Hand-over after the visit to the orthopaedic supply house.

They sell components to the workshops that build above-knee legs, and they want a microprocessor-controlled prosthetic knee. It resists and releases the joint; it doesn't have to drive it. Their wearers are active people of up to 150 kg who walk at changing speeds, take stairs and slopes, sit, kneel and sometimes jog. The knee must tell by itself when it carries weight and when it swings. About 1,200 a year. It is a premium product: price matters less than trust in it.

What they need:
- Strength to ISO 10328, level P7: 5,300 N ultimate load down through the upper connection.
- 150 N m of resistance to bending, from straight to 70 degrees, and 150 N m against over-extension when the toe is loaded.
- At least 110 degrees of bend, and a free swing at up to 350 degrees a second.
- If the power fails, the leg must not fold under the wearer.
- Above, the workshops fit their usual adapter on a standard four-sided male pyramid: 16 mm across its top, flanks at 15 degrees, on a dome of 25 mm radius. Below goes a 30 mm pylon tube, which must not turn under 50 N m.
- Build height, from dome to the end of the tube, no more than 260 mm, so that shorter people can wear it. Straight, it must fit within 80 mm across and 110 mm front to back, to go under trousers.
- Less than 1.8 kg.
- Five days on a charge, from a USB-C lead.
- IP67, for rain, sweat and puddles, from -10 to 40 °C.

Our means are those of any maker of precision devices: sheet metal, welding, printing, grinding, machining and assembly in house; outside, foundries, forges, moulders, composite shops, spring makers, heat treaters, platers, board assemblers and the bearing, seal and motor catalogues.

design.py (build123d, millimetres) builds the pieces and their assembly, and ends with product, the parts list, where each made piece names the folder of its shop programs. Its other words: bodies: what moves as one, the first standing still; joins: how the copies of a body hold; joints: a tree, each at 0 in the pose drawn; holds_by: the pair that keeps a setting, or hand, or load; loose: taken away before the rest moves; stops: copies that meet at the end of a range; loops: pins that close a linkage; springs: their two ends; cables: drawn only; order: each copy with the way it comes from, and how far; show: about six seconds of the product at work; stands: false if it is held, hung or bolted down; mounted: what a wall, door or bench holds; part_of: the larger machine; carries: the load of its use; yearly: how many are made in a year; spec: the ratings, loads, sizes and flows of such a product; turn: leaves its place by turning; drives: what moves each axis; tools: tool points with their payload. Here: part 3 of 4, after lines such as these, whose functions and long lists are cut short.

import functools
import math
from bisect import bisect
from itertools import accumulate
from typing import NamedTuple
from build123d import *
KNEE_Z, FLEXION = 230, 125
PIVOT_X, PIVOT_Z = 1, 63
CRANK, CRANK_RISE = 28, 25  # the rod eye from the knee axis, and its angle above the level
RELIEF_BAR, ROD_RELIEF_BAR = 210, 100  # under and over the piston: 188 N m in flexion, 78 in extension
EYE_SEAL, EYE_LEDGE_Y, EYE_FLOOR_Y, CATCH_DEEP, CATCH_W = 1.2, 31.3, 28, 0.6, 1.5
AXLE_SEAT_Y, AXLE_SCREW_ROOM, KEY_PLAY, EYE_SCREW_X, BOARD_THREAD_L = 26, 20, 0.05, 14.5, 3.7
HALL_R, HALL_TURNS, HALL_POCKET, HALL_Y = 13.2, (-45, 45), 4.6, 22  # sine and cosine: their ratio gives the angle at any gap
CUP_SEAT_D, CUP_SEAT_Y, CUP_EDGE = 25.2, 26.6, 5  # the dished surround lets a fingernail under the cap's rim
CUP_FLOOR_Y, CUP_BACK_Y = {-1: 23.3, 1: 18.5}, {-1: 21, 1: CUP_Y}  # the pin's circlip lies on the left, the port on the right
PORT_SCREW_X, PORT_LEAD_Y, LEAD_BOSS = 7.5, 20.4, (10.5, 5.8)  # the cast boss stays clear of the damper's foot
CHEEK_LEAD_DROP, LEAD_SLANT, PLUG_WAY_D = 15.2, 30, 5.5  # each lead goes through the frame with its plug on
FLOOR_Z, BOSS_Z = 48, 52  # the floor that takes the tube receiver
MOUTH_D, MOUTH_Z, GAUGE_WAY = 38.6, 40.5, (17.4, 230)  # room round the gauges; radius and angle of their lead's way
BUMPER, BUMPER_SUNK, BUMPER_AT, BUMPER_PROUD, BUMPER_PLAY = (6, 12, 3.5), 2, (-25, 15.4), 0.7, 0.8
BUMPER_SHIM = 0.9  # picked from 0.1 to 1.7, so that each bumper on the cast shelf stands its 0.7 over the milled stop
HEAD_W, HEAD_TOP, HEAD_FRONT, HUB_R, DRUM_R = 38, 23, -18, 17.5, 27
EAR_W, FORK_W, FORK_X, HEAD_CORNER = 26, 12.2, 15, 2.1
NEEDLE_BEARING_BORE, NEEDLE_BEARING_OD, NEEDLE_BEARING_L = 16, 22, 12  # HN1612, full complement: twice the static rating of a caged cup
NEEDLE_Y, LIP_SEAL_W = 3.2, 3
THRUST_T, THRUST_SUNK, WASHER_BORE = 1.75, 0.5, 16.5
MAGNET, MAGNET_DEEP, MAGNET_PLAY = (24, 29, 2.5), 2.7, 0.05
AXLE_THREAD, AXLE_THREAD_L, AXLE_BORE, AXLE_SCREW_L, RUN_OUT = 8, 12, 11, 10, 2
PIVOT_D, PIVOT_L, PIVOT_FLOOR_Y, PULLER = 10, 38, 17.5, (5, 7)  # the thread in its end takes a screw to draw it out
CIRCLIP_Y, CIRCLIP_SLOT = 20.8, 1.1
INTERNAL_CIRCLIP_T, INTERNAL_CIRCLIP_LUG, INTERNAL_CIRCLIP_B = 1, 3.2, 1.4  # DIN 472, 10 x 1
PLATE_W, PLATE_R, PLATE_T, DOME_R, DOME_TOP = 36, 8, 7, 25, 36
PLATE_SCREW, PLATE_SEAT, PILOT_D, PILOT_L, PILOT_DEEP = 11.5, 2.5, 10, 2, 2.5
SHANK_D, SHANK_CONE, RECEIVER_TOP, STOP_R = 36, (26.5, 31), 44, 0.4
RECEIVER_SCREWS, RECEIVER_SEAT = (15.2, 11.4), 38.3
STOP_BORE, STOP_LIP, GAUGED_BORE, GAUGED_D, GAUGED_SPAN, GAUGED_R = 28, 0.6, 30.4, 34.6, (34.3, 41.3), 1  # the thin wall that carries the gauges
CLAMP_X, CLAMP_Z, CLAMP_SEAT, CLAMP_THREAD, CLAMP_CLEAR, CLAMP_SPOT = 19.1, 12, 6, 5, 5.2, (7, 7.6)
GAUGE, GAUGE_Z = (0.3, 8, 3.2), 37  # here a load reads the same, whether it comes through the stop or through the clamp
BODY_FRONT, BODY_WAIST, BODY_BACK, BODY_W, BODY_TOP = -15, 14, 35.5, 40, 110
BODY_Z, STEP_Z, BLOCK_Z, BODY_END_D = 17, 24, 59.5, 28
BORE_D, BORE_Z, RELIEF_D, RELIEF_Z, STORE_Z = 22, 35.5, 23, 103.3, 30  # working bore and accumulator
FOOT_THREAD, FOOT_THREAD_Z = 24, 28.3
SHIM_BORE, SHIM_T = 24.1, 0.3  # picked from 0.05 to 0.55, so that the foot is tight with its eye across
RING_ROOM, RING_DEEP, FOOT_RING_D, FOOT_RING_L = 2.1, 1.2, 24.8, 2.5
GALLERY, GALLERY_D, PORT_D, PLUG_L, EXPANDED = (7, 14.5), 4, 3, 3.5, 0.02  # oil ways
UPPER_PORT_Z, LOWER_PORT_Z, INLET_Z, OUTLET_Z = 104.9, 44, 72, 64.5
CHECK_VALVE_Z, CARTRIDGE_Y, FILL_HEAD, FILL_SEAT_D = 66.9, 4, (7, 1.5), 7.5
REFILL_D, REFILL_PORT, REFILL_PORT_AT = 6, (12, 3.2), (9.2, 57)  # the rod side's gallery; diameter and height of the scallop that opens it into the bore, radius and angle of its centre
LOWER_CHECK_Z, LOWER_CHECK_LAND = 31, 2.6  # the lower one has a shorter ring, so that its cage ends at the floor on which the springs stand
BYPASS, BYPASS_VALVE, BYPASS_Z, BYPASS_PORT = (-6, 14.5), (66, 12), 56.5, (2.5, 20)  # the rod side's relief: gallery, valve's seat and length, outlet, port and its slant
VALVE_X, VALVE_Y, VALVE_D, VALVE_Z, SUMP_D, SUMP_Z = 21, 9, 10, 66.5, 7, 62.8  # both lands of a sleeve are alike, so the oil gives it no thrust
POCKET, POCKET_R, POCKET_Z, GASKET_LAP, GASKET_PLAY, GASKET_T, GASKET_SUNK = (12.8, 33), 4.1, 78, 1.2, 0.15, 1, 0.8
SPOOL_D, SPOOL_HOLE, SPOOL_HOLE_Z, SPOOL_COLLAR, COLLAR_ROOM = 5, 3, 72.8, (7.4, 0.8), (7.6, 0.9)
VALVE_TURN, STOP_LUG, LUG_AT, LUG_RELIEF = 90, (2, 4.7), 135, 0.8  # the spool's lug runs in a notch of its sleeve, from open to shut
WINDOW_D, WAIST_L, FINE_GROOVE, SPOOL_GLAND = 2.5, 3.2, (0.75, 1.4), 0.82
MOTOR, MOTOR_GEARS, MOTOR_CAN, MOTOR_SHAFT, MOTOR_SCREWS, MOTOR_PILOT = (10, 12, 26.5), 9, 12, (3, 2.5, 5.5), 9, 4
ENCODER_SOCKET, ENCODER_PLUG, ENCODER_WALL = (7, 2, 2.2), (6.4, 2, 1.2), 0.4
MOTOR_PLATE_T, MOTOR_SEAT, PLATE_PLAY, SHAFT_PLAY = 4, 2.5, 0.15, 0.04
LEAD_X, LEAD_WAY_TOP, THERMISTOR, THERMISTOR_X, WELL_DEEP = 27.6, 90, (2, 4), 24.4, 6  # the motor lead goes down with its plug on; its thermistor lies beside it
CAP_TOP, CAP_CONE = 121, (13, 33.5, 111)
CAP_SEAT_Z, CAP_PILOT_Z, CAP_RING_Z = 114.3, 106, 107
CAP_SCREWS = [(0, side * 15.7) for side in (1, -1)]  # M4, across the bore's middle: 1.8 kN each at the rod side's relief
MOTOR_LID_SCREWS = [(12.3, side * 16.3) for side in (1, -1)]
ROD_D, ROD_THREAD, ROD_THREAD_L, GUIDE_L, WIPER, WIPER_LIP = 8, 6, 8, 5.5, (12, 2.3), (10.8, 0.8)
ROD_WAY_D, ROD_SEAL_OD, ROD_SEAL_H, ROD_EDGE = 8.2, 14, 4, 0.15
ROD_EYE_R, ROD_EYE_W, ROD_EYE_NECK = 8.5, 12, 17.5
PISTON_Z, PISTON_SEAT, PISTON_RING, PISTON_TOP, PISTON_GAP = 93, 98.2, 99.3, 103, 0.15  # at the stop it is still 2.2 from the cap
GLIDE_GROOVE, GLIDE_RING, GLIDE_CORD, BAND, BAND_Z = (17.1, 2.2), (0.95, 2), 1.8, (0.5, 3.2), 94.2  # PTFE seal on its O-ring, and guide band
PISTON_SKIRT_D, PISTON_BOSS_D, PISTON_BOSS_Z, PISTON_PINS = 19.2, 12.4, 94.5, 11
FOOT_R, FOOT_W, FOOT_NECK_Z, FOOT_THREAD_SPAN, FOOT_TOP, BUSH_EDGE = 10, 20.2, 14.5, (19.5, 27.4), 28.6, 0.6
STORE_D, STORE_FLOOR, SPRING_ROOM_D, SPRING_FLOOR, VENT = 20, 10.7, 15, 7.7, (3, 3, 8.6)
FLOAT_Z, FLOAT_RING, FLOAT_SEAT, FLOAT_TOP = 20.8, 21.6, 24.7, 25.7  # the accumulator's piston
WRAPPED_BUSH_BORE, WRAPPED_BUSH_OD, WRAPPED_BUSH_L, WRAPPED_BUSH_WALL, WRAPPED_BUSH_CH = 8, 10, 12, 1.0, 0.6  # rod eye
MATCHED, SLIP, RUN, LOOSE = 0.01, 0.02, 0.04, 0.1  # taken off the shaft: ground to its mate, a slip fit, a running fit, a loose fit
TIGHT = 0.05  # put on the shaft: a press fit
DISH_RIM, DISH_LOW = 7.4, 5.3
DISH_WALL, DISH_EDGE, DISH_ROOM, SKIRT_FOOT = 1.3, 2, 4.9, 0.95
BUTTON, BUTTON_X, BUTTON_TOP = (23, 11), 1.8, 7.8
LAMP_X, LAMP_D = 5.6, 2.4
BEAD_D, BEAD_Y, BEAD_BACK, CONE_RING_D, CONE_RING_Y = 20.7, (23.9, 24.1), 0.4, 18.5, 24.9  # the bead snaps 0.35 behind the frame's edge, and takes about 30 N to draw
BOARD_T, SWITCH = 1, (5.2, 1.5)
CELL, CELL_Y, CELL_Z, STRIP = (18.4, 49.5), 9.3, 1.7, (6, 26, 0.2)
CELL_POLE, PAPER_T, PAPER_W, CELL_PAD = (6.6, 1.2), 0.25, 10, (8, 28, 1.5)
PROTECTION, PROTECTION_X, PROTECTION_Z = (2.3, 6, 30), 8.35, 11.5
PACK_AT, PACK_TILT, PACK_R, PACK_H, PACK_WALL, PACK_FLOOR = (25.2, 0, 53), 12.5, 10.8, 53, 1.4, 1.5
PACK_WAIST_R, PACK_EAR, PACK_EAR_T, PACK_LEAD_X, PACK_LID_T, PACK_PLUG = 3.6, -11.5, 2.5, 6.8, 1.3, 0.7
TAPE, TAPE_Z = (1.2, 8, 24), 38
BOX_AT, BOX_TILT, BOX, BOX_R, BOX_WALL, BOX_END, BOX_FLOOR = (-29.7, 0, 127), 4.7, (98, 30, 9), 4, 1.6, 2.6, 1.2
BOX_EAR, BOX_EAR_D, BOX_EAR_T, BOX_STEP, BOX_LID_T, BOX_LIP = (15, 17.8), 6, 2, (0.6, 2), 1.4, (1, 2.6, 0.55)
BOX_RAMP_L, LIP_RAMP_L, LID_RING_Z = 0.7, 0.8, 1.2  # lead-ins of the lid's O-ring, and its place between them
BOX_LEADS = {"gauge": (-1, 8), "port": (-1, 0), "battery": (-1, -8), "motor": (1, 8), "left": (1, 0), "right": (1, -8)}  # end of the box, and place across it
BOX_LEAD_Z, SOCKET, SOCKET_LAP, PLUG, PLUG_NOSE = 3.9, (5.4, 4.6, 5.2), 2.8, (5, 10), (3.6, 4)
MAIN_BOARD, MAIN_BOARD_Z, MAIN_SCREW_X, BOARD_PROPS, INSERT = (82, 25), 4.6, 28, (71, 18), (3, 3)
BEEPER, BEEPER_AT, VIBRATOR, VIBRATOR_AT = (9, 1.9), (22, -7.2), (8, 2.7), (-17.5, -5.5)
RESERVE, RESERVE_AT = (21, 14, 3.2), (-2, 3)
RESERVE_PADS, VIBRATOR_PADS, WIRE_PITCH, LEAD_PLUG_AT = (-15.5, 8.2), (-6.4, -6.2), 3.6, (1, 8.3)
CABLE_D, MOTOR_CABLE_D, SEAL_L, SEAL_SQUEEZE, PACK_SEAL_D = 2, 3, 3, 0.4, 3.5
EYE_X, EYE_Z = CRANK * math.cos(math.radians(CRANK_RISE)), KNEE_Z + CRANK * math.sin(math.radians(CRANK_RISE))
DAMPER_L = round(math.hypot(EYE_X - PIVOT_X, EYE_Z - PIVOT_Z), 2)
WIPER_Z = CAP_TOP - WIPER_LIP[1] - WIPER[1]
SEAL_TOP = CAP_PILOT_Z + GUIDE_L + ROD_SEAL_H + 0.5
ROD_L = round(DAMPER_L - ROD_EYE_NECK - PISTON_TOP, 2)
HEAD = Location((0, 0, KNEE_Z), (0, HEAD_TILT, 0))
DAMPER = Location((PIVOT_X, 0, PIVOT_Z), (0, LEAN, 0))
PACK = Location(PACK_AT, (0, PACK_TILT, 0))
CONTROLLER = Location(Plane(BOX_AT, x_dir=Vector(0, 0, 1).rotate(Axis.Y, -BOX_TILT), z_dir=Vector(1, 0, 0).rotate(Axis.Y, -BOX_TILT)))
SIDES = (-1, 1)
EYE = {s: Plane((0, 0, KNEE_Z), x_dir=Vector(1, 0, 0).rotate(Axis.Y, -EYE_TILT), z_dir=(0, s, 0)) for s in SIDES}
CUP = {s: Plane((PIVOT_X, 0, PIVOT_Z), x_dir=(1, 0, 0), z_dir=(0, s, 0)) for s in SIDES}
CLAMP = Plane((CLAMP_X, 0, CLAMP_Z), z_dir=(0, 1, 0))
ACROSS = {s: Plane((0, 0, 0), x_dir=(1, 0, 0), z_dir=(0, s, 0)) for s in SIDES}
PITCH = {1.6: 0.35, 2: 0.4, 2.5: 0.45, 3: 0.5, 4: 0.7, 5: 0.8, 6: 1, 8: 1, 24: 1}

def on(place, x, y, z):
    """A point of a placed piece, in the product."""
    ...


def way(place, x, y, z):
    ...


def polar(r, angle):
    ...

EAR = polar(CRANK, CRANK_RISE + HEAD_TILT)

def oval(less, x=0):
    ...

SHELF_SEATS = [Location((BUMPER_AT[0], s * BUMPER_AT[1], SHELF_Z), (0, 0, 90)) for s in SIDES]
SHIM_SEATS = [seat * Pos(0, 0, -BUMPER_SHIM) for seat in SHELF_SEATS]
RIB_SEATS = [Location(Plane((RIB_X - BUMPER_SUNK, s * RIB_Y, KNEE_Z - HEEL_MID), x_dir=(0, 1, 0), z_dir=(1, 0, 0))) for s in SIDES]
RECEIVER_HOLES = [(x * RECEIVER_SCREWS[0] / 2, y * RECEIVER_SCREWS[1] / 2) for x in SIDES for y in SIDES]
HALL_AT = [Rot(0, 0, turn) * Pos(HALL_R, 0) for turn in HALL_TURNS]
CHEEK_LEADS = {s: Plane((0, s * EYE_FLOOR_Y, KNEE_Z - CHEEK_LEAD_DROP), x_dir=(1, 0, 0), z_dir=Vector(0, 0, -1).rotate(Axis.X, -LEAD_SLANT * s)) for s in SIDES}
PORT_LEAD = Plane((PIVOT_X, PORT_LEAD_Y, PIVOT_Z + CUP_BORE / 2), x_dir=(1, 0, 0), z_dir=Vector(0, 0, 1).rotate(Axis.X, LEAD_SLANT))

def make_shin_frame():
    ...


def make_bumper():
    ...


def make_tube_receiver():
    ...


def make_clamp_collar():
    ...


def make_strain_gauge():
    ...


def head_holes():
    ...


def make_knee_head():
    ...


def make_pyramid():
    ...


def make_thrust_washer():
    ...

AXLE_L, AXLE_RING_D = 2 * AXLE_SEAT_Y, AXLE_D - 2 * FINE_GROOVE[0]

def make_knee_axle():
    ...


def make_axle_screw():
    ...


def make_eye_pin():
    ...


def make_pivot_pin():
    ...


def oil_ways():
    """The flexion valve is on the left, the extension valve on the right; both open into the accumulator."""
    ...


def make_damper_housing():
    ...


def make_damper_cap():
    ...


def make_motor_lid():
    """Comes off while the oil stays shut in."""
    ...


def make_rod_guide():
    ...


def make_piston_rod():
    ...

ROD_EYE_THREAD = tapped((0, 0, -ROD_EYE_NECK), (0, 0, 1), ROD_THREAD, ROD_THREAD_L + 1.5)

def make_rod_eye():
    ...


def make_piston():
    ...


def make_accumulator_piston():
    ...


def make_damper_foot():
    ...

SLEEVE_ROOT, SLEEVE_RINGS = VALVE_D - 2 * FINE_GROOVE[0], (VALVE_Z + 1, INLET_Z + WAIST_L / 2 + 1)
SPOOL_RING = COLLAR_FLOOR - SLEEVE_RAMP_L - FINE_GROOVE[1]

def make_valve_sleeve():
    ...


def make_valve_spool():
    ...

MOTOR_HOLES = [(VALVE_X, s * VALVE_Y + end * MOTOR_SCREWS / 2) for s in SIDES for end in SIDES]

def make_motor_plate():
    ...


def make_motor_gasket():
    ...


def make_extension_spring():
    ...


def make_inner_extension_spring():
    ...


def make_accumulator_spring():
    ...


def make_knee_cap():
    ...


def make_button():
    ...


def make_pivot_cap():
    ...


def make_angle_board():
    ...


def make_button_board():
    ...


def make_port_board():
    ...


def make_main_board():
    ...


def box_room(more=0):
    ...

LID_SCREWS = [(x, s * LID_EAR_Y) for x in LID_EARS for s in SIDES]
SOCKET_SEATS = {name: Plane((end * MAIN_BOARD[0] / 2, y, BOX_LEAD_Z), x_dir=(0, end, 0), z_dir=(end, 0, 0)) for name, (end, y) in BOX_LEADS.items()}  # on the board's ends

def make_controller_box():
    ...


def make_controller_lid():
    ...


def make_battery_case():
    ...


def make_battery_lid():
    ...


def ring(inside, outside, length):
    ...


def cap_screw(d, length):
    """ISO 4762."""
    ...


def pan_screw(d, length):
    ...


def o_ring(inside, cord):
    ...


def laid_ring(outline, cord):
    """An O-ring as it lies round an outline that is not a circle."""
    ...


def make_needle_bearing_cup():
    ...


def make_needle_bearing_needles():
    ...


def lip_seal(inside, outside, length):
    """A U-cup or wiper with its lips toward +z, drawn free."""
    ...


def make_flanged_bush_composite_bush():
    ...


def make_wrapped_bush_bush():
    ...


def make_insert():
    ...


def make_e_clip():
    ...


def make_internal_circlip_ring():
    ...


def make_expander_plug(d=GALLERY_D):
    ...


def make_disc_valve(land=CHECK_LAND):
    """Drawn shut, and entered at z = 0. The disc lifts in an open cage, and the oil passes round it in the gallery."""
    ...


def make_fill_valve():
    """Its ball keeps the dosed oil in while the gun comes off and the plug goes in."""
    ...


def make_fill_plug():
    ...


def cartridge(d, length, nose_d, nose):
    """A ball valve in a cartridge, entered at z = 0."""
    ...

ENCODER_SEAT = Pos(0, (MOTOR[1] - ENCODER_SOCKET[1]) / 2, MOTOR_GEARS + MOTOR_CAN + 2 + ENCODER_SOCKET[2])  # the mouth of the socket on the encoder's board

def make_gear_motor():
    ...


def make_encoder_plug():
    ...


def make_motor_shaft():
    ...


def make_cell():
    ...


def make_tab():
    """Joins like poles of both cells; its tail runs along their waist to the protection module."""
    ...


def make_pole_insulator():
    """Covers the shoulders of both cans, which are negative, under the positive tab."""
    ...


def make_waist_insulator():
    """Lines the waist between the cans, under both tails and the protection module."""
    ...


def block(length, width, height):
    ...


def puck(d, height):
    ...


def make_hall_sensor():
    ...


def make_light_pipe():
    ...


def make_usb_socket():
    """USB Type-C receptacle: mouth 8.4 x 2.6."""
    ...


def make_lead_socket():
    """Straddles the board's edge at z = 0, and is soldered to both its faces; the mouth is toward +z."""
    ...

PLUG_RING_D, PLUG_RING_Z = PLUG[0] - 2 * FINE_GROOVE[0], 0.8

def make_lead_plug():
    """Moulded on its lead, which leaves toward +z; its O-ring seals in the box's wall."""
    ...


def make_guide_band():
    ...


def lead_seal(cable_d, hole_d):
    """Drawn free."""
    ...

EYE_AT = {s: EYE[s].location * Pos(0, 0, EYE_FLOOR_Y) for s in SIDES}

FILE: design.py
CUP_AT = {s: CUP[s].location for s in SIDES}
HEAD_SIDE = {s: HEAD * ACROSS[s].location for s in SIDES}
VALVE = {s: DAMPER * Pos(VALVE_X, s * VALVE_Y) for s in SIDES}
MOTOR_AT = {s: VALVE[s] * Pos(0, 0, POCKET_Z + MOTOR_PLATE_T) for s in SIDES}
MOTOR_CASE_AT = {s: MOTOR_AT[s] * Rot(0, 0, 90 + 90 * s) for s in SIDES}  # the sockets face each other
FILL_AT = DAMPER * Pos(VALVE_X, FILL_HEAD[1] - BODY_W / 2, OUTLET_Z) * ACROSS[1].location
PIN_AT = HEAD * Pos(EAR[0], -EAR_W / 2, EAR[1]) * ACROSS[1].location
ROD_EYE_AT = DAMPER * Pos(0, 0, DAMPER_L)
PORT_AT = CUP_AT[1] * Pos(0, 0, CUP_FLOOR_Y[1])
MAIN_UNDER = CONTROLLER * Pos(0, 0, MAIN_BOARD_Z)
MAIN_TOP = MAIN_UNDER * Pos(0, 0, BOARD_T)
LID_AT = CONTROLLER * Pos(0, 0, BOX[2])
FLIP = Rot(180, 0, 0)
FACE = HEAD_W / 2 - THRUST_SUNK
SEAL_SEATS = [*(lead.location * Pos(0, 0, 3.4) for lead in CHEEK_LEADS.values()), PORT_LEAD.location * Pos(0, 0, 2.6)]
SOCKET_AT = {name: CONTROLLER * seat.location for name, seat in SOCKET_SEATS.items()}
PLUG_AT = {name: at * Pos(0, 0, SOCKET[2]) for name, at in SOCKET_AT.items()}
SMALL_LEADS = [name for name in BOX_LEADS if name != "motor"]
GLIDE_Z = PISTON_RING + GLIDE_GROOVE[1] / 2

if __name__ == "__main__":
    bumper, gauge, washer, cup, needles = make_bumper(), make_strain_gauge(), make_thrust_washer(), make_needle_bearing_cup(), make_needle_bearing_needles()
    sleeve, spool, motor, shaft, plug = make_valve_sleeve(), make_valve_spool(), make_gear_motor(), make_motor_shaft(), make_expander_plug()
    knee_cap, button, pivot_cap, bush, cell = make_knee_cap(), make_button(), make_pivot_cap(), make_flanged_bush_composite_bush(), make_cell()
    axle_seal, cable_seal, cap_ring = lip_seal(NEEDLE_BEARING_BORE, NEEDLE_BEARING_OD, LIP_SEAL_W), lead_seal(CABLE_D, PLUG_WAY_D), laid_ring(oval(EYE_SEAL / 2), 1.5)
    lead_socket, lead_plug, hall_sensor, m5x14 = make_lead_socket(), make_lead_plug(), make_hall_sensor(), cap_screw(5, 14)
    m5x12, m3x10, m3x8, m25x8, m2x4, m16x3 = cap_screw(5, 12), cap_screw(3, 10), cap_screw(3, 8), cap_screw(2.5, 8), pan_screw(2, 4), pan_screw(1.6, 3)

    assembly = Compound(children=[
        make_shin_frame(),  # Shin frame-1
        *[seat * bumper for seat in SHELF_SEATS + RIB_SEATS],  # Bumper
        *[seat * block(*BUMPER[:2], BUMPER_SHIM) for seat in SHIM_SEATS],  # Bumper shim
        make_tube_receiver(),  # Tube receiver-1
        *[Location((0, 0, GAUGE_Z), (0, 0, turn)) * gauge for turn in (180, 0)],  # Strain gauge
        *[Pos(x, y, RECEIVER_SEAT) * FLIP * m5x14 for x, y in RECEIVER_HOLES],  # Receiver screw
        make_clamp_collar(),  # Clamp collar-1
        CLAMP.location * Pos(0, 0, CLAMP_SEAT) * cap_screw(CLAMP_THREAD, 16),  # Clamp screw-1
        EYE[-1].location * Pos(0, 0, AXLE_SEAT_Y) * FLIP * make_knee_axle(),  # Knee axle-1
        EYE[1].location * Pos(0, 0, AXLE_SEAT_Y) * FLIP * make_axle_screw(),  # Axle screw-1

        *[EYE[s].location * Pos(0, 0, AXLE_SEAT_Y - FINE_GROOVE[1] / 2) * o_ring(AXLE_RING_D, 1) for s in SIDES],  # Axle O-ring
        CUP_AT[-1] * Pos(0, 0, CIRCLIP_Y) * FLIP * make_pivot_pin(),  # Pivot pin-1
        CUP_AT[-1] * Pos(0, 0, CIRCLIP_Y + CIRCLIP_SLOT - INTERNAL_CIRCLIP_T) * make_internal_circlip_ring(),  # Pivot circlip-1

        HEAD * make_knee_head(),  # Knee head-1
        HEAD * Pos(0, 0, HEAD_TOP) * make_pyramid(),  # Pyramid-1
        *[HEAD * Pos(*hole.at) * Pos(0, 0, PLATE_SEAT) * m5x12 for hole in head_holes()],  # Pyramid screw
        *[HEAD_SIDE[s] * Pos(0, 0, NEEDLE_Y) * cup for s in SIDES],  # Needle bearing cup
        *[HEAD_SIDE[s] * Pos(0, 0, NEEDLE_Y) * needles for s in SIDES],  # Needle bearing cage
        *[HEAD_SIDE[s] * Pos(0, 0, FACE - LIP_SEAL_W - 0.1) * axle_seal for s in SIDES],  # Axle seal
        *[HEAD_SIDE[s] * Pos(0, 0, FACE) * washer for s in SIDES],  # Thrust washer
        HEAD_SIDE[-1] * Pos(0, 0, FACE - MAGNET_DEEP) * ring(*MAGNET),  # Ring magnet-1
        PIN_AT * make_eye_pin(),  # Eye pin-1
        PIN_AT * Pos(0, 0, EAR_W + 0.12) * Rot(0, 0, 180) * make_e_clip(),  # Eye pin clip-1

        DAMPER * make_damper_housing(),  # Damper housing-1
        *[DAMPER * w.mouth.location * plug for w in oil_ways()],  # Expander plug
        DAMPER * Pos(*GALLERY, BODY_TOP) * FLIP * make_expander_plug(REFILL_D),  # Gallery plug-1
        FILL_AT * make_fill_valve(),  # Fill valve-1
        FILL_AT * make_fill_plug(),  # Fill plug-1
        DAMPER * Pos(*GALLERY, CHECK_VALVE_Z) * make_disc_valve(),  # Upper check valve-1
        DAMPER * Pos(0, CARTRIDGE_Y, LOWER_CHECK_Z) * make_disc_valve(LOWER_CHECK_LAND),  # Lower check valve-1
        DAMPER * Pos(0, -CARTRIDGE_Y, STORE_Z) * cartridge(6, BORE_Z - STORE_Z, 4.4, 9),  # Relief valve-1
        DAMPER * Pos(*BYPASS, sum(BYPASS_VALVE)) * FLIP * cartridge(GALLERY_D + EXPANDED, BYPASS_VALVE[1], 2.4, 2),  # Rod side relief valve-1
        *[VALVE[s] * sleeve for s in SIDES],  # Valve sleeve
        *[VALVE[s] * Pos(0, 0, z + FINE_GROOVE[1] / 2) * o_ring(SLEEVE_ROOT, 1) for z in SLEEVE_RINGS for s in SIDES],  # Sleeve O-ring
        *[VALVE[s] * Pos(0, 0, SPOOL_RING + FINE_GROOVE[1] / 2) * o_ring(SPOOL_D - 0.2, 1) for s in SIDES],  # Spool O-ring
        *[VALVE[s] * spool for s in SIDES],  # Valve spool
        DAMPER * Pos(0, 0, POCKET_Z) * make_motor_plate(),  # Motor plate-1
        *[MOTOR_CASE_AT[s] * motor for s in SIDES],  # Valve motor
        *[MOTOR_AT[s] * shaft for s in SIDES],  # Valve motor shaft
        *[MOTOR_CASE_AT[s] * ENCODER_SEAT * make_encoder_plug() for s in SIDES],  # Encoder plug
        *[DAMPER * Pos(x, y, POCKET_Z + MOTOR_SEAT) * FLIP * m16x3 for x, y in MOTOR_HOLES],  # Motor screw
        DAMPER * Pos(VALVE_X, 0, POCKET_Z + MOTOR_PLATE_T) * m3x10,  # Motor plate screw-1
        DAMPER * Pos(THERMISTOR_X, 0, POCKET_Z - WELL_DEEP) * puck(THERMISTOR[0] - LOOSE, THERMISTOR[1]),  # Oil thermistor-1
        DAMPER * Pos(LEAD_X, 0, BLOCK_Z) * lead_seal(MOTOR_CABLE_D, PLUG_WAY_D),  # Motor lead seal-1
        DAMPER * Pos(0, 0, BODY_TOP - GASKET_SUNK) * make_motor_gasket(),  # Motor gasket-1
        DAMPER * make_motor_lid(),  # Motor lid-1
        *[DAMPER * Pos(x, y, CAP_SEAT_Z) * m3x10 for x, y in MOTOR_LID_SCREWS],  # Motor lid screw
        DAMPER * make_damper_cap(),  # Damper cap-1
        DAMPER * Pos(0, 0, CAP_RING_Z + RING_ROOM / 2) * o_ring(RELIEF_D - 2.5, 1.5),  # Cap O-ring-1
        DAMPER * Pos(0, 0, CAP_PILOT_Z) * make_rod_guide(),  # Rod guide-1
        DAMPER * Pos(0, 0, SEAL_TOP) * FLIP * lip_seal(ROD_D, ROD_SEAL_OD, ROD_SEAL_H),  # Rod seal-1
        DAMPER * Pos(0, 0, WIPER_Z) * lip_seal(ROD_D, *WIPER),  # Rod wiper-1
        *[DAMPER * Pos(x, y, CAP_SEAT_Z) * cap_screw(4, 12) for x, y in CAP_SCREWS],  # Cap screw
        DAMPER * make_damper_foot(),  # Damper foot-1
        DAMPER * Plane((-SPRING_ROOM_D / 2 - 1.5, 0, VENT[2]), z_dir=(-1, 0, 0)).location * puck(VENT[0] + 2 * TIGHT, VENT[1]),  # Vent plug-1
        DAMPER * Pos(0, 0, BODY_Z - SHIM_T) * ring(SHIM_BORE, BODY_END_D, SHIM_T),  # Timing shim-1
        DAMPER * Pos(0, 0, BODY_Z + FOOT_RING_L / 2) * o_ring(22, 1.5),  # Foot O-ring-1
        *[DAMPER * ACROSS[s].location * Pos(0, 0, FOOT_W / 2) * bush for s in SIDES],  # Pivot bush
        DAMPER * Pos(0, 0, SPRING_FLOOR) * make_accumulator_spring(),  # Accumulator spring-1
        DAMPER * make_accumulator_piston(),  # Accumulator piston-1
        DAMPER * Pos(0, 0, FLOAT_RING + RING_ROOM / 2) * o_ring(STORE_D - 2.5, 1.5),  # Accumulator O-ring-1
        DAMPER * Pos(0, 0, BORE_Z) * make_extension_spring(),  # Extension spring-1
        DAMPER * Pos(0, 0, BORE_Z) * make_inner_extension_spring(),  # Inner extension spring-1
        DAMPER * make_piston(),  # Piston-1
        DAMPER * Pos(0, 0, GLIDE_Z) * o_ring(GLIDE_GROOVE[0] - LOOSE, GLIDE_CORD),  # Piston O-ring-1
        DAMPER * Pos(0, 0, GLIDE_Z - GLIDE_RING[1] / 2) * ring(BORE_D - 2 * GLIDE_RING[0], BORE_D, GLIDE_RING[1]),  # Piston seal-1
        DAMPER * Pos(0, 0, BAND_Z + LOOSE / 2) * make_guide_band(),  # Guide band-1
        DAMPER * Pos(0, 0, PISTON_TOP) * make_piston_rod(),  # Piston rod-1
        ROD_EYE_AT * make_rod_eye(),  # Rod eye-1
        ROD_EYE_AT * ACROSS[1].location * Pos(0, 0, -WRAPPED_BUSH_L / 2) * make_wrapped_bush_bush(),  # Eye bush-1

        PACK * make_battery_case(),  # Battery case-1
        *[PACK * Pos(0, s * CELL_Y, CELL_Z) * cell for s in SIDES],  # Cell
        *[PACK * at * make_tab() for at in (Pos(0, 0, CELL_Z), Pos(0, 0, CELL_Z + CELL[1]) * FLIP)],  # Nickel tab
        PACK * Pos(0, 0, CELL_Z + CELL[1] - CELL_POLE[1]) * make_pole_insulator(),  # Pole insulator-1
        PACK * Pos(0, 0, CELL_Z) * make_waist_insulator(),  # Waist insulator-1
        PACK * Pos(0, 0, PACK_H - PACK_PLUG - CELL_PAD[2]) * block(*CELL_PAD),  # Cell pad-1
        PACK * Pos(PACK_LEAD_X, 0, PACK_FLOOR - SEAL_L) * lead_seal(CABLE_D, PACK_SEAL_D),  # Battery lead seal-1
        PACK * Pos(PROTECTION_X, 0, PROTECTION_Z) * block(*PROTECTION),  # Protection module-1
        PACK * Pos(0, 0, PACK_H) * make_battery_lid(),  # Battery lid-1
        PACK * Pos(PACK_R + TAPE[0] / 2 + 0.4, 0, TAPE_Z - TAPE[2] / 2) * block(*TAPE),  # Battery pad-1
        PACK * Pos(PACK_EAR, 0, PACK_EAR_T) * m3x8,  # Battery screw-1
        CONTROLLER * make_controller_box(),  # Controller box-1
        MAIN_UNDER * make_main_board(),  # Main board-1
        MAIN_TOP * Pos(*BEEPER_AT) * block(BEEPER[0], *BEEPER),  # Beeper-1
        *[at * make_insert() for at in (*(MAIN_UNDER * Pos(end * MAIN_SCREW_X, 0) for end in SIDES), *(LID_AT * Pos(x, y) for x, y in LID_SCREWS))],  # Insert
        *[MAIN_TOP * Pos(end * MAIN_SCREW_X, 0) * m2x4 for end in SIDES],  # Main board screw
        LID_AT * make_controller_lid(),  # Controller lid-1
        MAIN_UNDER * Pos(*VIBRATOR_AT, -VIBRATOR[1]) * puck(*VIBRATOR),  # Vibrator-1
        MAIN_UNDER * Pos(*RESERVE_AT, -RESERVE[2]) * block(*RESERVE),  # Reserve capacitor-1
        LID_AT * Pos(0, 0, -LID_RING_Z) * laid_ring(box_room((BOX_STEP[0] - BOX_LIP[2]) / 2), 1.5),  # Lid O-ring-1
        *[LID_AT * Pos(x, y, BOX_LID_T) * m2x4 for x, y in LID_SCREWS],  # Lid screw
        *[LID_AT * Pos(BOX_EAR[0], s * BOX_EAR[1], BOX_LID_T) * m25x8 for s in SIDES],  # Controller screw
        *[SOCKET_AT[name] * lead_socket for name in SMALL_LEADS],  # Lead socket
        *[PLUG_AT[name] * lead_plug for name in SMALL_LEADS],  # Lead plug
        SOCKET_AT["motor"] * lead_socket,  # Motor socket-1
        PLUG_AT["motor"] * lead_plug,  # Motor plug-1
        *[at * Pos(0, 0, PLUG_RING_Z + FINE_GROOVE[1] / 2) * o_ring(PLUG_RING_D, 1) for at in PLUG_AT.values()],  # Plug O-ring
        *[seat * cable_seal for seat in SEAL_SEATS],  # Cable seal

        EYE_AT[-1] * make_angle_board(),  # Angle board-1
        *[EYE[-1].location * at * Pos(0, 0, HALL_Y + 0.1) * hall_sensor for at in HALL_AT],  # Hall sensor
        EYE_AT[1] * make_button_board(),  # Button board-1
        *[EYE_AT[s] * Pos(0, 0, BOARD_T) * block(SWITCH[0], *SWITCH) for s in SIDES],  # Tact switch
        PORT_AT * make_port_board(),  # Port board-1
        PORT_AT * Pos(0, 0, BOARD_T) * make_usb_socket(),  # USB-C socket-1
        *[at * Pos(end * x, 0, BOARD_T) * m2x4 for at, x in ((EYE_AT[-1], EYE_SCREW_X), (EYE_AT[1], EYE_SCREW_X), (PORT_AT, PORT_SCREW_X)) for end in SIDES],  # Board screw
        *[EYE_AT[s] * knee_cap for s in SIDES],  # Knee cap
        *[EYE_AT[s] * button for s in SIDES],  # Button
        *[EYE_AT[s] * Pos(LAMP_X, 0, BUTTON_TOP) * make_light_pipe() for s in SIDES],  # Light pipe
        *[EYE_AT[s] * Pos(0, 0, (EYE_LEDGE_Y - EYE_FLOOR_Y + DISH_RIM - DISH_EDGE) / 2) * cap_ring for s in SIDES],  # Knee cap O-ring
        CUP_AT[-1] * pivot_cap,  # Pivot cap-1
        CUP_AT[1] * pivot_cap,  # Port cover-1
        *[CUP_AT[s] * Pos(0, 0, CONE_RING_Y + FINE_GROOVE[1] / 2) * o_ring(CONE_RING_D, 1) for s in SIDES],  # Pivot cap O-ring
    ])


LEFT, RIGHT, BELOW = (0, -1, 0), (0, 1, 0), (0, 0, -1)
SIDE = {-1: LEFT, 1: RIGHT}
NUMBER = {-1: 1, 1: 2}  # of a pair, the left copy comes first
OVER, UNDER = way(DAMPER, 0, 0, 1), way(DAMPER, 0, 0, -1)


def copies(name, count):
    return [f"{name}-{k + 1}" for k in range(count)]


def put(what, source=None, travel=20):
    step = {"put": [what] if isinstance(what, str) else what}
    return {**step, "from": source, "travel": travel} if source else step


def group(name, *steps):
    return {"group": name, "steps": list(steps)}


def made(folder, material, finish, **more):
    return {"folder": folder, "material": material, "finish": finish, **more}


def bought(name, material, finish, grams, **more):
    return {"bought": name, "material": material, "finish": finish, "grams": grams, **more}


def thread(male, d, z0, z1, x=0, y=0):
    return {"male": male, "d": d, "pitch": PITCH[d], "from": [x, y, z0], "to": [x, y, z1]}


def seal_ring(inside, cord, material="rubber NBR"):
    return {"bought": f"ORING {inside:g}x{cord:g}", "material": material, "finish": "black rubber"}


def bent(angle):
    """The knee at an angle, with the accumulator taking the oil that the rod drives out."""
    x, z = polar(CRANK, CRANK_RISE - angle)
    stroke = DAMPER_L - math.hypot(x - PIVOT_X, KNEE_Z + z - PIVOT_Z)
    return {"knee": angle, "accumulator": round(-stroke * (ROD_D / STORE_D) ** 2, 1)}


def plugged(name):
    """Where a lead leaves its plug on the controller."""
    return along("shin", PLUG_AT[name], 0, 0, PLUG[1], 1)


def wire(x, y, hole_x, hole_y):
    """Under the main board, from a part to the hole in which it is soldered."""
    return cable(("shin", on(MAIN_UNDER, x, y, -1.6), way(MAIN_UNDER, hole_x - x, 0, 0)), along("shin", MAIN_UNDER, hole_x, hole_y, 0, 1), d=0.6)


def cable(*points, cores=1, d=CABLE_D):
    return {"d": d, "cores": cores, "finish": "black rubber", "through": [list(p) for p in points]}


def laid(*point_and_way):
    return "shin", point_and_way[:3], point_and_way[3:]


def along(body, place, x, y, z, sense):
    return body, on(place, x, y, z), way(place, 0, 0, sense)


LEAD_BRANCH = (LEAD_X + 1.2, 0, POCKET_Z - 1)  # where the thermistor leaves the motor lead
LEAD_END = (VALVE_X + 2, 0, POCKET_Z + MOTOR_PLATE_T + MOTOR_GEARS + MOTOR_CAN - 2)  # where the motor lead parts for its two plugs
CORES = {"gauge": 6, "port": 4, "battery": 5, "motor": 11, "left": 6, "right": 3}
PLUGS = {"motor": "Motor plug-1", **dict(zip(SMALL_LEADS, copies("Lead plug", len(SMALL_LEADS))))}
PLUG_RINGS = dict(zip(BOX_LEADS, copies("Plug O-ring", len(BOX_LEADS))))
SOCKETS = {name: copy.replace("plug", "socket") for name, copy in PLUGS.items()}
NEEDLE_BEARING = "drawn cup needle bearing HN1612, full complement, 16 x 22 x 12"
GEAR_MOTOR = "micro metal gear motor N10, 3 V, 0.6 W, 63:1, 240 rpm, with 5.5 mm shaft, encoder and 6-way socket"
GLOSS, CASE = "#0a0a0c plastic", "dark grey plastic"

product = {
    "name": "Microprocessor prosthetic knee",
    "yearly": 1200,
    "part_of": "above-knee prosthesis",
    "stands": False,
    "mounted": ["Tube receiver-1"],
    "pieces": {
        "Shin frame": made("shin_frame", "aluminium A356", "#23272d paint"),  # brought to T6 before it is milled
        "Bumper": made("bumper", "TPU", "black rubber"),
        "Tube receiver": made("tube_receiver", "aluminium 7075-T6", "black anodised"),
        "Clamp collar": made("clamp_collar", "aluminium 7075-T6", "black anodised"),
        "Knee axle": made("knee_axle", "stainless steel 420", "stainless steel", threads=[thread(False, AXLE_THREAD, AXLE_L, AXLE_L - AXLE_THREAD_L)]),  # at 55 HRC its race bears 0.9 of the cups' static rating
        "Axle screw": made("axle_screw", "stainless steel 303", "stainless steel", threads=[thread(True, AXLE_THREAD, RUN_OUT, AXLE_SCREW_L)]),
        "Pivot pin": made("pivot_pin", "stainless steel 420", "stainless steel", threads=[thread(False, PULLER[0], 0, PULLER[1])]),
        "Knee head": made("knee_head", "aluminium 7075-T6", "aluminium"),
        "Pyramid": made("pyramid", "stainless steel 420", "chrome"),
        "Thrust washer": made("thrust_washer", "acetal (POM)", "black plastic"),
        "Eye pin": made("eye_pin", "stainless steel 420", "stainless steel"),
        "Damper housing": made("damper_housing", "aluminium 7075-T6", "#8d949b anodised", threads=[thread(False, FOOT_THREAD, BODY_Z + FOOT_RING_L, FOOT_THREAD_Z)]),
        "Damper cap": made("damper_cap", "aluminium 7075-T6", "black anodised"),
        "Motor lid": made("motor_lid", "aluminium 6061-T6", "black anodised"),
        "Damper foot": made("damper_foot", "aluminium 7075-T6", "aluminium", threads=[thread(True, FOOT_THREAD, *FOOT_THREAD_SPAN)]),
        "Rod guide": made("rod_guide", "phosphor bronze", "bronze"),
        "Piston": made("piston", "alloy steel 42CrMo4", "dark grey", threads=[thread(False, ROD_THREAD, PISTON_BOSS_Z, PISTON_TOP)]),
        "Piston rod": made("piston_rod", "alloy steel 42CrMo4", "chrome", threads=[thread(True, ROD_THREAD, -RUN_OUT, -ROD_THREAD_L), thread(True, ROD_THREAD, ROD_L + RUN_OUT, ROD_L + ROD_THREAD_L)]),
        "Rod eye": made("rod_eye", "alloy steel 42CrMo4", "nickel", threads=[thread(False, ROD_THREAD, -ROD_EYE_NECK, ROD_EYE_THREAD.tap_depth - ROD_EYE_NECK)]),
        "Accumulator piston": made("accumulator_piston", "aluminium 7075-T6", "aluminium"),
        "Accumulator spring": made("accumulator_spring", "spring steel", "zinc steel"),
        "Extension spring": made("extension_spring", "spring steel", "steel"),
        "Inner extension spring": made("inner_extension_spring", "spring steel", "steel"),
        "Valve sleeve": made("valve_sleeve", "stainless steel 420", "stainless steel"),
        "Valve spool": made("valve_spool", "stainless steel 420", "stainless steel"),
        "Motor plate": made("motor_plate", "aluminium 6061-T6", "aluminium"),
        "Motor gasket": made("motor_gasket", "rubber NBR", "black rubber"),
        "Knee cap": made("knee_cap", "PC", GLOSS),
        "Button": made("button", "TPU", GLOSS),
        "Pivot cap": made("pivot_cap", "TPU", GLOSS),  # 55 Shore D
        "Port cover": made("pivot_cap", "TPU", GLOSS),
        "Controller box": made("controller_box", "PC-ABS", CASE),
        "Controller lid": made("controller_lid", "PC-ABS", CASE),
        "Battery case": made("battery_case", "PC-ABS V0", CASE),
        "Battery lid": made("battery_lid", "PC-ABS V0", CASE),
        "Main board": made("main_board", "FR4", "green"),
        "Angle board": made("angle_board", "FR4", "green"),
        "Button board": made("button_board", "FR4", "green"),
        "Port board": made("port_board", "FR4", "green"),

        "Receiver screw": {"bought": "ISO4762 M5x14"},
        "Pyramid screw": {"bought": "ISO4762 M5x12"},
        "Clamp screw": {"bought": "ISO4762 M5x16", "finish": "stainless steel"},  # A4-80
        "Cap screw": {"bought": "ISO4762 M4x12", "finish": "stainless steel"},  # A4-80, proof load 5.3 kN, drawn to 3.5 kN
        "Motor lid screw": {"bought": "ISO4762 M3x10", "finish": "stainless steel"},
        "Motor plate screw": {"bought": "ISO4762 M3x10"},
        "Battery screw": {"bought": "ISO4762 M3x8"},
        "Controller screw": {"bought": "ISO4762 M2.5x8"},
        "Board screw": {"bought": "ISO7045 M2x4"},
        "Motor screw": {"bought": "ISO7045 M1.6x3"},
        "Lid screw": {"bought": "ISO7045 M2x4"},
        "Main board screw": {"bought": "ISO7045 M2x4"},
        "Insert": {"bought": "INSERT M2x3"},
        "Eye pin clip": {"bought": "DIN6799 6"},
        "Pivot circlip": bought("bore circlip DIN 472 10 x 1, groove 10.4 x 1.1", "stainless spring steel 301", "stainless steel", 0.28),
        "Timing shim": bought("stainless shim ring 24 x 28 x 0.3, from a set of 0.05 to 0.55", "stainless steel 304", "stainless steel", 0.4),
        "Bumper shim": bought("self-adhesive polyester shim 12 x 6 x 0.9, from a set of 0.1 to 1.7", "PET", "white plastic", 0.09),
        "Needle bearing cup": bought(NEEDLE_BEARING, "bearing steel 100Cr6", "steel", 6.6),
        "Needle bearing cage": bought(NEEDLE_BEARING, "bearing steel 100Cr6", "steel", 7),  # the set of needles
        "Axle seal": bought("needle bearing lip seal G 16 x 22 x 3, NBR", "rubber NBR", "black rubber", 1.3),
        "Pivot bush": bought("flanged composite bush 10 x 12 x 9, flange 18", "steel", "grey", 3.4),
        "Eye bush": bought("wrapped composite bush 8 x 10 x 12", "steel", "grey", 2.5),
        "Ring magnet": bought("NdFeB ring magnet 29 x 24 x 2.5, magnetised across", "steel", "nickel", 3.9),
        "Rod seal": bought("rod U-cup 8 x 14 x 4, polyurethane, 400 bar", "TPU", "blue rubber", 0.4),
        "Rod wiper": bought("rod wiper 8 x 12 x 2.3, polyurethane", "TPU", "black rubber", 0.15),
        "Axle O-ring": seal_ring(AXLE_RING_D, 1),
        "Cap O-ring": seal_ring(RELIEF_D - 2.5, 1.5),  # this and the sleeves' rings, which don't slide, are of 90 Shore
        "Foot O-ring": seal_ring(22, 1.5),

        "Piston seal": bought("PTFE-bronze glide ring for a 22 bore, groove 17.1 x 2.2, 400 bar", "PTFE", "brown plastic", 0.4, flexible=True),  # stretched on over a cone, then sized
        "Piston O-ring": seal_ring(GLIDE_GROOVE[0] - LOOSE, GLIDE_CORD),
        "Guide band": bought("PTFE-bronze guide tape 3.1 x 0.5, cut for a 22 bore", "PTFE", "brown plastic", 0.3, flexible=True),
        "Vent plug": bought("press-in porous PTFE vent plug for a 3 mm hole, 3 long, IP67", "PTFE", "white plastic", 0.03),
        "Accumulator O-ring": seal_ring(STORE_D - 2.5, 1.5),
        "Sleeve O-ring": seal_ring(SLEEVE_ROOT, 1),
        "Spool O-ring": seal_ring(SPOOL_D - 0.2, 1),
        "Pivot cap O-ring": seal_ring(CONE_RING_D, 1, "silicone"),  # 40 Shore and greased
        "Plug O-ring": seal_ring(PLUG_RING_D, 1, "silicone"),
        "Knee cap O-ring": bought("O-ring 34 x 1.5 silicone, 40 Shore, greased, laid round an oval", "silicone", "black rubber", 0.25),
        "Lid O-ring": bought("O-ring 73 x 1.5 NBR, laid round the lid", "rubber NBR", "black rubber", 0.5),
        "Cable seal": bought("cable seal for 2 mm cable, 5.5 mm cavity, silicone", "silicone", "black rubber", 0.08),
        "Battery lead seal": bought("cable seal for 2 mm cable, 3.5 mm cavity, silicone", "silicone", "black rubber", 0.03),
        "Motor lead seal": bought("cable seal for 3 mm cable, 5.5 mm cavity, silicone", "silicone", "black rubber", 0.07),
        "Expander plug": bought("expander sealing plug 4 x 3.5, 350 bar", "stainless steel 303", "stainless steel", 0.3),
        "Gallery plug": bought("expander sealing plug 6 x 3.5, 210 bar", "stainless steel 303", "stainless steel", 0.7),
        "Fill valve": bought("screw-in ball fill valve M5 with sealing edge and M3 port", "stainless steel 303", "stainless steel", 0.9,
                             threads=[thread(True, 5, 0, 4), thread(False, 3, -FILL_HEAD[1], FILL_HEAD[1])]),
        "Fill plug": bought("hexagon socket sealing plug M3 x 3", "stainless steel 303", "stainless steel", 0.13, threads=[thread(True, 3, -FILL_HEAD[1], FILL_HEAD[1])]),
        "Upper check valve": bought("press-in disc check valve 6 mm, 4 mm seat, 12 mm2 open, cracks at 0.05 bar, 160 bar", "stainless steel 303", "stainless steel", 0.4),
        "Lower check valve": bought("press-in disc check valve 6 x 4.5, hardened disc, 4 mm seat, 12 mm2 open, cracks at 0.05 bar, 250 bar", "stainless steel 303", "stainless steel", 0.4),
        "Relief valve": bought(f"screw-in pressure relief valve M6, set to {RELIEF_BAR} bar", "stainless steel 303", "stainless steel", 2.1, threads=[thread(True, 6, 0, BORE_Z - STORE_Z)]),
        "Rod side relief valve": bought(f"press-in pressure relief valve 4 x 12, set to {ROD_RELIEF_BAR} bar", "stainless steel 303", "stainless steel", 0.9),
        "Valve motor": bought(GEAR_MOTOR, "steel", "steel", 9, threads=[thread(False, 1.6, 0, 2, y=end * MOTOR_SCREWS / 2) for end in SIDES]),
        "Valve motor shaft": bought(GEAR_MOTOR, "steel", "brass", 1),
        "Encoder plug": bought("keyed 6-way insulation-displacement plug, 0.8 mm pitch, 0.5 A a contact", "PA6", "white plastic", 0.03),
        "Strain gauge": bought("foil strain gauge full bridge, two grids along and two across, 1000 ohm, matched to aluminium, sealed", "polyimide", "amber plastic", 0.02),
        "Oil thermistor": bought("NTC thermistor 10 k, epoxy bead 1.9 x 4, to 125 C", "bakelite", "black plastic", 0.03),
        "Cell": bought("rechargeable lithium-ion cell 18500, 3.7 V, 2 Ah", "steel", "blue plastic", 33.5),
        "Pole insulator": bought("self-adhesive fish paper pole insulator for two 18 mm cells, 0.25", "card", "green", 0.1),
        "Waist insulator": bought("self-adhesive fish paper strip 48 x 14 x 0.25", "card", "green", 0.2),
        "Cell pad": bought("self-adhesive foam tape 28 x 8 x 1.5", "foam", "black foam", 0.06),
        "Nickel tab": bought("plated steel welding tab 6 x 0.2 for two cells in parallel, with solder tail", "steel", "nickel", 0.3),
        "Protection module": bought("1S protection module, 3 A, with resettable fuse and 10 k thermistor", "FR4", "green", 1),
        "Battery pad": bought("double-sided stretch-release foam tape 24 x 8 x 1.2", "foam", "black foam", 0.05),
        "Lead socket": bought("nano-circular board-edge socket, 6-way, 1 A a contact, one keying for each lead", "PPS-GF40", "black plastic", 0.3),
        "Lead plug": bought("sealed nano-circular push plug 5 mm, 6-way, 1 A a contact, IP67, keyed, moulded on its lead", "PPS-GF40", "black plastic", 0.35),
        "Motor socket": bought("nano-circular board-edge socket, 11-way, 1 A a contact, keyed", "PPS-GF40", "black plastic", 0.3),
        "Motor plug": bought("sealed nano-circular push plug 5 mm, 11-way, 1 A a contact, IP67, keyed, moulded on its lead", "PPS-GF40", "black plastic", 0.35),
        "Reserve capacitor": bought("flat supercapacitor 470 mF, 5.5 V, 45 milliohm, 21 x 14 x 3.2", "aluminium", "aluminium", 1.2),
        "Beeper": bought("piezo beeper 9 x 9 x 1.9, 3 V", "PPS-GF40", "black plastic", 0.2),
        "Vibrator": bought("coin vibration motor 8 x 2.7, 3 V, 0.2 W", "steel", "steel", 0.8),
        "Hall sensor": bought("linear Hall sensor DRV5055A2, TO-92, 3.3 V", "bakelite", "black plastic", 0.1),
        "Tact switch": bought("tact switch 5.2 x 5.2 x 1.5, 12 V 50 mA", "PA6", "steel", 0.1),
        "Light pipe": bought("press-in light pipe 1.8 x 4.8", "PC", "clear", 0.02),
        "USB-C socket": bought("USB Type-C upright socket, 5 V 3 A", "stainless steel 304", "stainless steel", 0.7),
    },
    "bodies": {
        "shin": ["Shin frame-1"],
        "head": ["Knee head-1", "Pyramid-1", *copies("Pyramid screw", 4), *copies("Needle bearing cup", 2), *copies("Axle seal", 2), *copies("Thrust washer", 2),
                 "Ring magnet-1", "Eye pin-1", "Eye pin clip-1"],
        "cylinder": ["Damper housing-1", *copies("Expander plug", len(oil_ways())), "Gallery plug-1", "Fill valve-1", "Fill plug-1", "Upper check valve-1", "Lower check valve-1", "Relief valve-1", "Rod side relief valve-1",
                     *copies("Valve sleeve", 2), *copies("Sleeve O-ring", 4), *copies("Spool O-ring", 2), "Motor plate-1", *copies("Valve motor", 2), *copies("Motor screw", 4), *copies("Encoder plug", 2),
                     "Motor plate screw-1", "Motor gasket-1", "Motor lead seal-1", "Oil thermistor-1", "Motor lid-1", *copies("Motor lid screw", 2),
                     "Damper cap-1", "Cap O-ring-1", "Rod guide-1", "Rod seal-1", "Rod wiper-1", *copies("Cap screw", 2),
                     "Damper foot-1", "Vent plug-1", "Timing shim-1", "Foot O-ring-1", *copies("Pivot bush", 2), "Accumulator spring-1", "Extension spring-1", "Inner extension spring-1"],
        "rod": ["Piston rod-1", "Piston-1", "Piston seal-1", "Piston O-ring-1", "Guide band-1", "Rod eye-1", "Eye bush-1"],
        "accumulator piston": ["Accumulator piston-1", "Accumulator O-ring-1"],
        "flexion spool": ["Valve spool-1", "Valve motor shaft-1"],
        "extension spool": ["Valve spool-2", "Valve motor shaft-2"],
        "port cover": ["Port cover-1", "Pivot cap O-ring-2"],
    },
    # Every thread but the clamp screw's, the fill plug's and those in the inserts is set with locking compound, which is not listed
    "joins": [
        *[[copy, "Shin frame-1", "press"] for copy in copies("Cable seal", 3)],
        *[[copy, "Shin frame-1", "glue"] for copy in [*copies("Bumper shim", 2), "Bumper-3", "Bumper-4", "Battery pad-1"]],
        *[[f"Bumper-{n}", f"Bumper shim-{n}", "glue"] for n in (1, 2)],
        *[[copy, "Shin frame-1", "snap"] for copy in [*copies("Knee cap", 2), "Pivot cap-1", "Pivot circlip-1"]],
        *[[copy, "Tube receiver-1", "glue"] for copy in copies("Strain gauge", 2)],
        ["Clamp collar-1", "Tube receiver-1", "clamp"],
        *[[f"Button-{n}", f"Knee cap-{n}", "glue"] for n in (1, 2)],
        *[[f"Light pipe-{n}", f"Button-{n}", "press"] for n in (1, 2)],
        *[[copy, "Knee head-1", "press"] for copy in [*copies("Needle bearing cup", 2), *copies("Axle seal", 2), *copies("Thrust washer", 2)]],
        ["Ring magnet-1", "Knee head-1", "glue"],  # at any angle: the zero is taken with the knee straight
        *[[copy, "Damper housing-1", "press"] for copy in [*copies("Expander plug", len(oil_ways())), "Gallery plug-1", "Upper check valve-1", "Lower check valve-1", "Rod side relief valve-1", "Motor lead seal-1"]],  # plugs and valves are expanded in their holes
        ["Oil thermistor-1", "Damper housing-1", "glue"],  # in soft heat-conducting silicone
        *[[f"Encoder plug-{n}", f"Valve motor-{n}", "press"] for n in (1, 2)],
        *[[copy, "Damper cap-1", "press"] for copy in ("Rod guide-1", "Rod seal-1")],
        *[[copy, "Damper foot-1", "press"] for copy in [*copies("Pivot bush", 2), "Vent plug-1"]],
        ["Eye bush-1", "Rod eye-1", "press"],
        *[[tab, cell, "weld"] for tab in copies("Nickel tab", 2) for cell in copies("Cell", 2)],
        *[[tab, "Protection module-1", "solder"] for tab in copies("Nickel tab", 2)],
        *[[copy, "Battery case-1", "glue"] for copy in ("Protection module-1", "Battery pad-1", *copies("Cell", 2))],  # the cells are bedded in silicone
        *[[paper, cell, "glue"] for paper in ("Pole insulator-1", "Waist insulator-1") for cell in copies("Cell", 2)],
        ["Cell pad-1", "Battery lid-1", "glue"],
        ["Battery lid-1", "Battery case-1", "weld"],
        ["Battery lead seal-1", "Battery case-1", "press"],
        *[[copy, "Controller box-1", "press"] for copy in copies("Insert", 6)],  # the inserts are melted in
        *[[PLUGS[name], SOCKETS[name], "press"] for name in BOX_LEADS],
        *[[copy, "Main board-1", "solder"] for copy in (*SOCKETS.values(), "Beeper-1")],
        *[[copy, "Main board-1", "glue"] for copy in ("Vibrator-1", "Reserve capacitor-1")],  # taped on and soldered before the board goes into its box
        *[[copy, "Angle board-1", "solder"] for copy in (*copies("Hall sensor", 2), "Tact switch-1")],
        ["Tact switch-2", "Button board-1", "solder"],
        ["USB-C socket-1", "Port board-1", "solder"],
    ],
    # The damper's lever is 23.5 straight, 25 at 60 degrees, 18.4 at 80 and 13.7 at 90: at the relief valve's 8 kN it brakes 188, 200, 147 and 110 N m.
    # It passes dead centre at 115 degrees, in kneeling, where the rod moves only 0.5 and the springs keep the leg folded.
    # Springs and accumulator push the rod out with 50 N at the least, against about 30 N of oiled seals.
    "joints": [
        {"name": "knee", "type": "hinge", "on": "shin", "moves": "head", "at": [0, 0, KNEE_Z], "axis": RIGHT, "range": [0, FLEXION], "holds_by": "load"},
        {"name": "damper pivot", "type": "hinge", "on": "shin", "moves": "cylinder", "at": [PIVOT_X, 0, PIVOT_Z], "axis": RIGHT, "range": [-10.3, 1.6]},
        {"name": "stroke", "type": "slide", "on": "cylinder", "moves": "rod", "at": on(DAMPER, 0, 0, PISTON_TOP), "axis": OVER,
         "range": [round(CAP_TOP + ROD_EYE_NECK - DAMPER_L, 1), CAP_PILOT_Z - PISTON_TOP]},
        {"name": "accumulator", "type": "slide", "on": "cylinder", "moves": "accumulator piston", "at": on(DAMPER, 0, 0, FLOAT_Z), "axis": OVER,
         "range": [round(STORE_FLOOR - FLOAT_Z, 1), round(STORE_Z - FLOAT_TOP, 1)], "holds_by": "load"},
        *[{"name": f"{name} valve", "type": "hinge", "on": "cylinder", "moves": f"{name} spool", "at": on(VALVE[s], 0, 0, INLET_Z), "axis": OVER, "range": [0, VALVE_TURN]}
          for s, name in ((-1, "flexion"), (1, "extension"))],
        {"name": "port cover", "type": "slide", "on": "shin", "moves": "port cover", "at": on(CUP[1], 0, 0, CUP_SEAT_Y), "axis": RIGHT, "range": [0, 15], "loose": True},
    ],
    "loops": [{"between": ["rod", "head"], "at": [EYE_X, 0, EYE_Z], "axis": RIGHT}],
    "stops": [{"joint": "knee", "at": 0, "between": ["Knee head-1", "Bumper-1"]}, {"joint": "knee", "at": FLEXION, "between": ["Knee head-1", "Bumper-3"]},
              *[{"joint": f"{name} valve", "at": at, "between": [f"Valve spool-{n}", f"Valve sleeve-{n}"]} for n, name in ((1, "flexion"), (2, "extension")) for at in (0, VALVE_TURN)]],
    "springs": [*[{"copy": copy, "from": ["cylinder", on(DAMPER, 0, 0, BORE_Z)], "to": ["rod", on(DAMPER, 0, 0, PISTON_SEAT)]} for copy in ("Extension spring-1", "Inner extension spring-1")],
                {"copy": "Accumulator spring-1", "from": ["cylinder", on(DAMPER, 0, 0, SPRING_FLOOR)], "to": ["accumulator piston", on(DAMPER, 0, 0, FLOAT_SEAT)]}],
    # The wearer moves the knee, and the damper brakes it; the motors only turn the valves.
    "drives": [{"joint": f"{name} valve", "by": [f"Valve motor-{n}", f"Valve motor shaft-{n}"], "rated": 0.01, "peak": 0.035, "speed": 1400}
               for n, name in ((1, "flexion"), (2, "extension"))],
    "tools": [{"on": "Pyramid-1", "at": on(HEAD, 0, 0, DOME_TOP), "payload_kg": 150}],
    # Rails: VBUS, 5 V 1.4 A from the USB-C socket, feeds the step-down charger on the main board, which gives the cells 1.5 A.
    # VBAT, 3.4 to 4.2 V from two 18500 cells in parallel (4 Ah) behind their protection, 1.5 A peak, feeds VSYS through a diode.
    # VSYS, backed by the reserve capacitor through a second diode, feeds the regulator and the motor driver, which pulses it down to 3 V.
    # +3V3, 600 mA from the regulator, feeds processor, radio, inertial unit, bridge converter, buttons, lamps, beeper and vibrator.
    # SENSE, +3V3 through a load switch, feeds gauges, encoders, Hall sensors and the oil's thermistor: 25 mA, pulsed at rest.
    # Switched off by a long press, or with the battery low, the knee goes to stance and drops SENSE; it then takes 0.09 mA (20 months on a shipping charge) until a button wakes it.
    # Motor lead, 11 cores of AWG 32: both valve motors (0.5 A at stall) from the two bridges of the driver; their encoders and the oil's thermistor to the processor.
    # It has a plug on each motor, under the motor lid, and carries the thermistor; with the valve drive lifted out, its 5 mm plug passes down through the housing.
    # Battery lead, 5 cores: plus and minus twice, and thermistor. Port lead, 4 cores: VBUS and ground twice.
    # Gauge lead, 6 cores: the front and the rear full bridge, to a 24-bit converter whose reference is their supply; their sum is the weight, their difference the bending.
    # 785 N give 0.1 mV on each, against 1 microvolt of noise; the zero is taken afresh in each swing.
    # Left lead, 6 cores: both Hall sensors, button and lamp. Right lead, 3 cores: button and lamp.
    # After any reset each spool is run to a stop, the flexion spool to the shut one, and its encoder counts from there.
    # Oil over 70 C sets off the vibrator; over 80 C the knee stays in stance.
    "cables": [
        cable(plugged("left"), laid(-29.6, -6.5, 192, 0.1, -1, 0.5), laid(-29, -14.5, 194.9, 0.15, -1, 0.2), laid(-20, -21.5, 196, 1, 0, -0.1), laid(-6, -19, 196, 1, 0, 0.35),
              along("shin", CHEEK_LEADS[-1], 0, 0, 11, -1), along("shin", CHEEK_LEADS[-1], 0, 0, -1, -1), cores=CORES["left"]),
        cable(plugged("right"), laid(-27, 15, 191.5, 0.6, 1, 0.2), laid(-17, 20.5, 193, 1, 0, 0.15), laid(-6, 19, 196, 1, 0, 0.55),
              along("shin", CHEEK_LEADS[1], 0, 0, 11, -1), along("shin", CHEEK_LEADS[1], 0, 0, -1, -1), cores=CORES["right"]),
        cable(plugged("motor"), laid(-26, -16.3, 192, 0.5, -0.85, 0), laid(-20.5, -24.3, 183, 0.15, -0.05, -1), laid(-10, -25, 135, 0.3, 0, -1), laid(7, -24.5, 114, 1, 0, -0.35),
              ("cylinder", on(DAMPER, 16, -21, 51), way(DAMPER, 1, 0.5, 0)), ("cylinder", on(DAMPER, 26.5, -9, 51), way(DAMPER, 0.3, 1, 0.1)),
              along("cylinder", DAMPER, LEAD_X, 0, BLOCK_Z, 1), along("cylinder", DAMPER, LEAD_X, 0, BLOCK_Z + SEAL_L, 1),
              along("cylinder", DAMPER, *LEAD_BRANCH, 1), cores=CORES["motor"], d=MOTOR_CABLE_D),
        cable(along("cylinder", DAMPER, *LEAD_BRANCH, 1), along("cylinder", DAMPER, LEAD_BRANCH[0], 0, POCKET_Z + MOTOR_PLATE_T - 1, 1), along("cylinder", DAMPER, *LEAD_END, 1),
              cores=CORES["motor"] - 1, d=MOTOR_CABLE_D),
        *[cable(along("cylinder", DAMPER, *LEAD_END, 1), ("cylinder", on(MOTOR_CASE_AT[s] * ENCODER_SEAT, 0, ENCODER_PLUG[1] / 2, ENCODER_PLUG[2] / 2), SIDE[s]), cores=6, d=1.2) for s in SIDES],
        cable(along("cylinder", DAMPER, THERMISTOR_X, 0, POCKET_Z - WELL_DEEP + THERMISTOR[1], 1), ("cylinder", on(DAMPER, *LEAD_BRANCH), way(DAMPER, 1, 0, 0)), cores=2, d=0.6),
        # The three lower leads are long enough to be plugged in at the opening behind; their slack lies along the side walls.
        cable(plugged("port"), laid(-16, 7, 55, 0.5, 1, 0), laid(-14.5, 14, 64, 0, 0.3, 1), laid(-12, 21.5, 82, 0.1, 0.4, 1), laid(2, 23.5, 100, 1, 0, 0), laid(13.5, 23, 90, 0, -0.1, -1), laid(7.5, 18.2, 83, -1, -0.6, -0.2),
              along("shin", PORT_LEAD, 0, 0, LEAD_BOSS[1], -1), along("shin", PORT_LEAD, 0, 0, -1, -1), cores=CORES["port"]),
        cable(plugged("battery"), laid(-20.5, 7.5, 63.5, *BELOW), laid(-19, 13.5, 57.5, 0.25, 1, 0), laid(-17.5, 19.8, 64, 0, 0.1, 1), laid(-13, 24, 90, 0.2, 0.1, 1), laid(3, 25.5, 110, 1, 0, 0), laid(20, 24, 85, 0.1, -0.1, -1),
              laid(21.5, 22, 55, 0.1, -0.15, -1), laid(28, 10, 43, 0.35, -1, 0), along("shin", PACK, PACK_LEAD_X, 0, PACK_FLOOR - SEAL_L, 1),
              along("shin", PACK, PACK_LEAD_X, 0, PROTECTION_Z, 1), cores=CORES["battery"]),
        cable(plugged("gauge"), laid(-20.5, -7.5, 63.5, *BELOW), laid(-19, -13.5, 57.5, 0.25, -1, 0), laid(-17.5, -19.8, 64, 0, -0.1, 1), laid(-13, -24, 88, 0.1, -0.1, 1), laid(-4, -24.5, 100, 1, 0, 0), laid(2, -23, 91, -0.3, 0.1, -1),
              laid(-10.5, -17, 73, -0.4, 0.3, -1), laid(*polar(SHANK_D / 2 + 1.05, GAUGE_WAY[1]), BOSS_Z, *BELOW), laid(*polar(SHANK_D / 2 + 1.05, GAUGE_WAY[1]), MOUTH_Z - 2, *BELOW), cores=CORES["gauge"]),
        *[cable(*[laid(*polar(GAUGED_D / 2 + 0.8, a), MOUTH_Z - 2, *polar(sense, a + 90), 0) for a in range(GAUGE_WAY[1], end, 20 * sense)], cores=4, d=0.9) for sense, end in ((-1, 189), (1, 351))],
        *[wire(RESERVE_AT[0] - RESERVE[0] / 2, RESERVE_PADS[1] + s * WIRE_PITCH / 2, RESERVE_PADS[0], RESERVE_PADS[1] + s * WIRE_PITCH / 2) for s in SIDES],
        *[wire(VIBRATOR_AT[0] + VIBRATOR[0] / 2, VIBRATOR_AT[1] - s, VIBRATOR_PADS[0] + s * WIRE_PITCH / 2, VIBRATOR_PADS[1]) for s in SIDES],
    ],
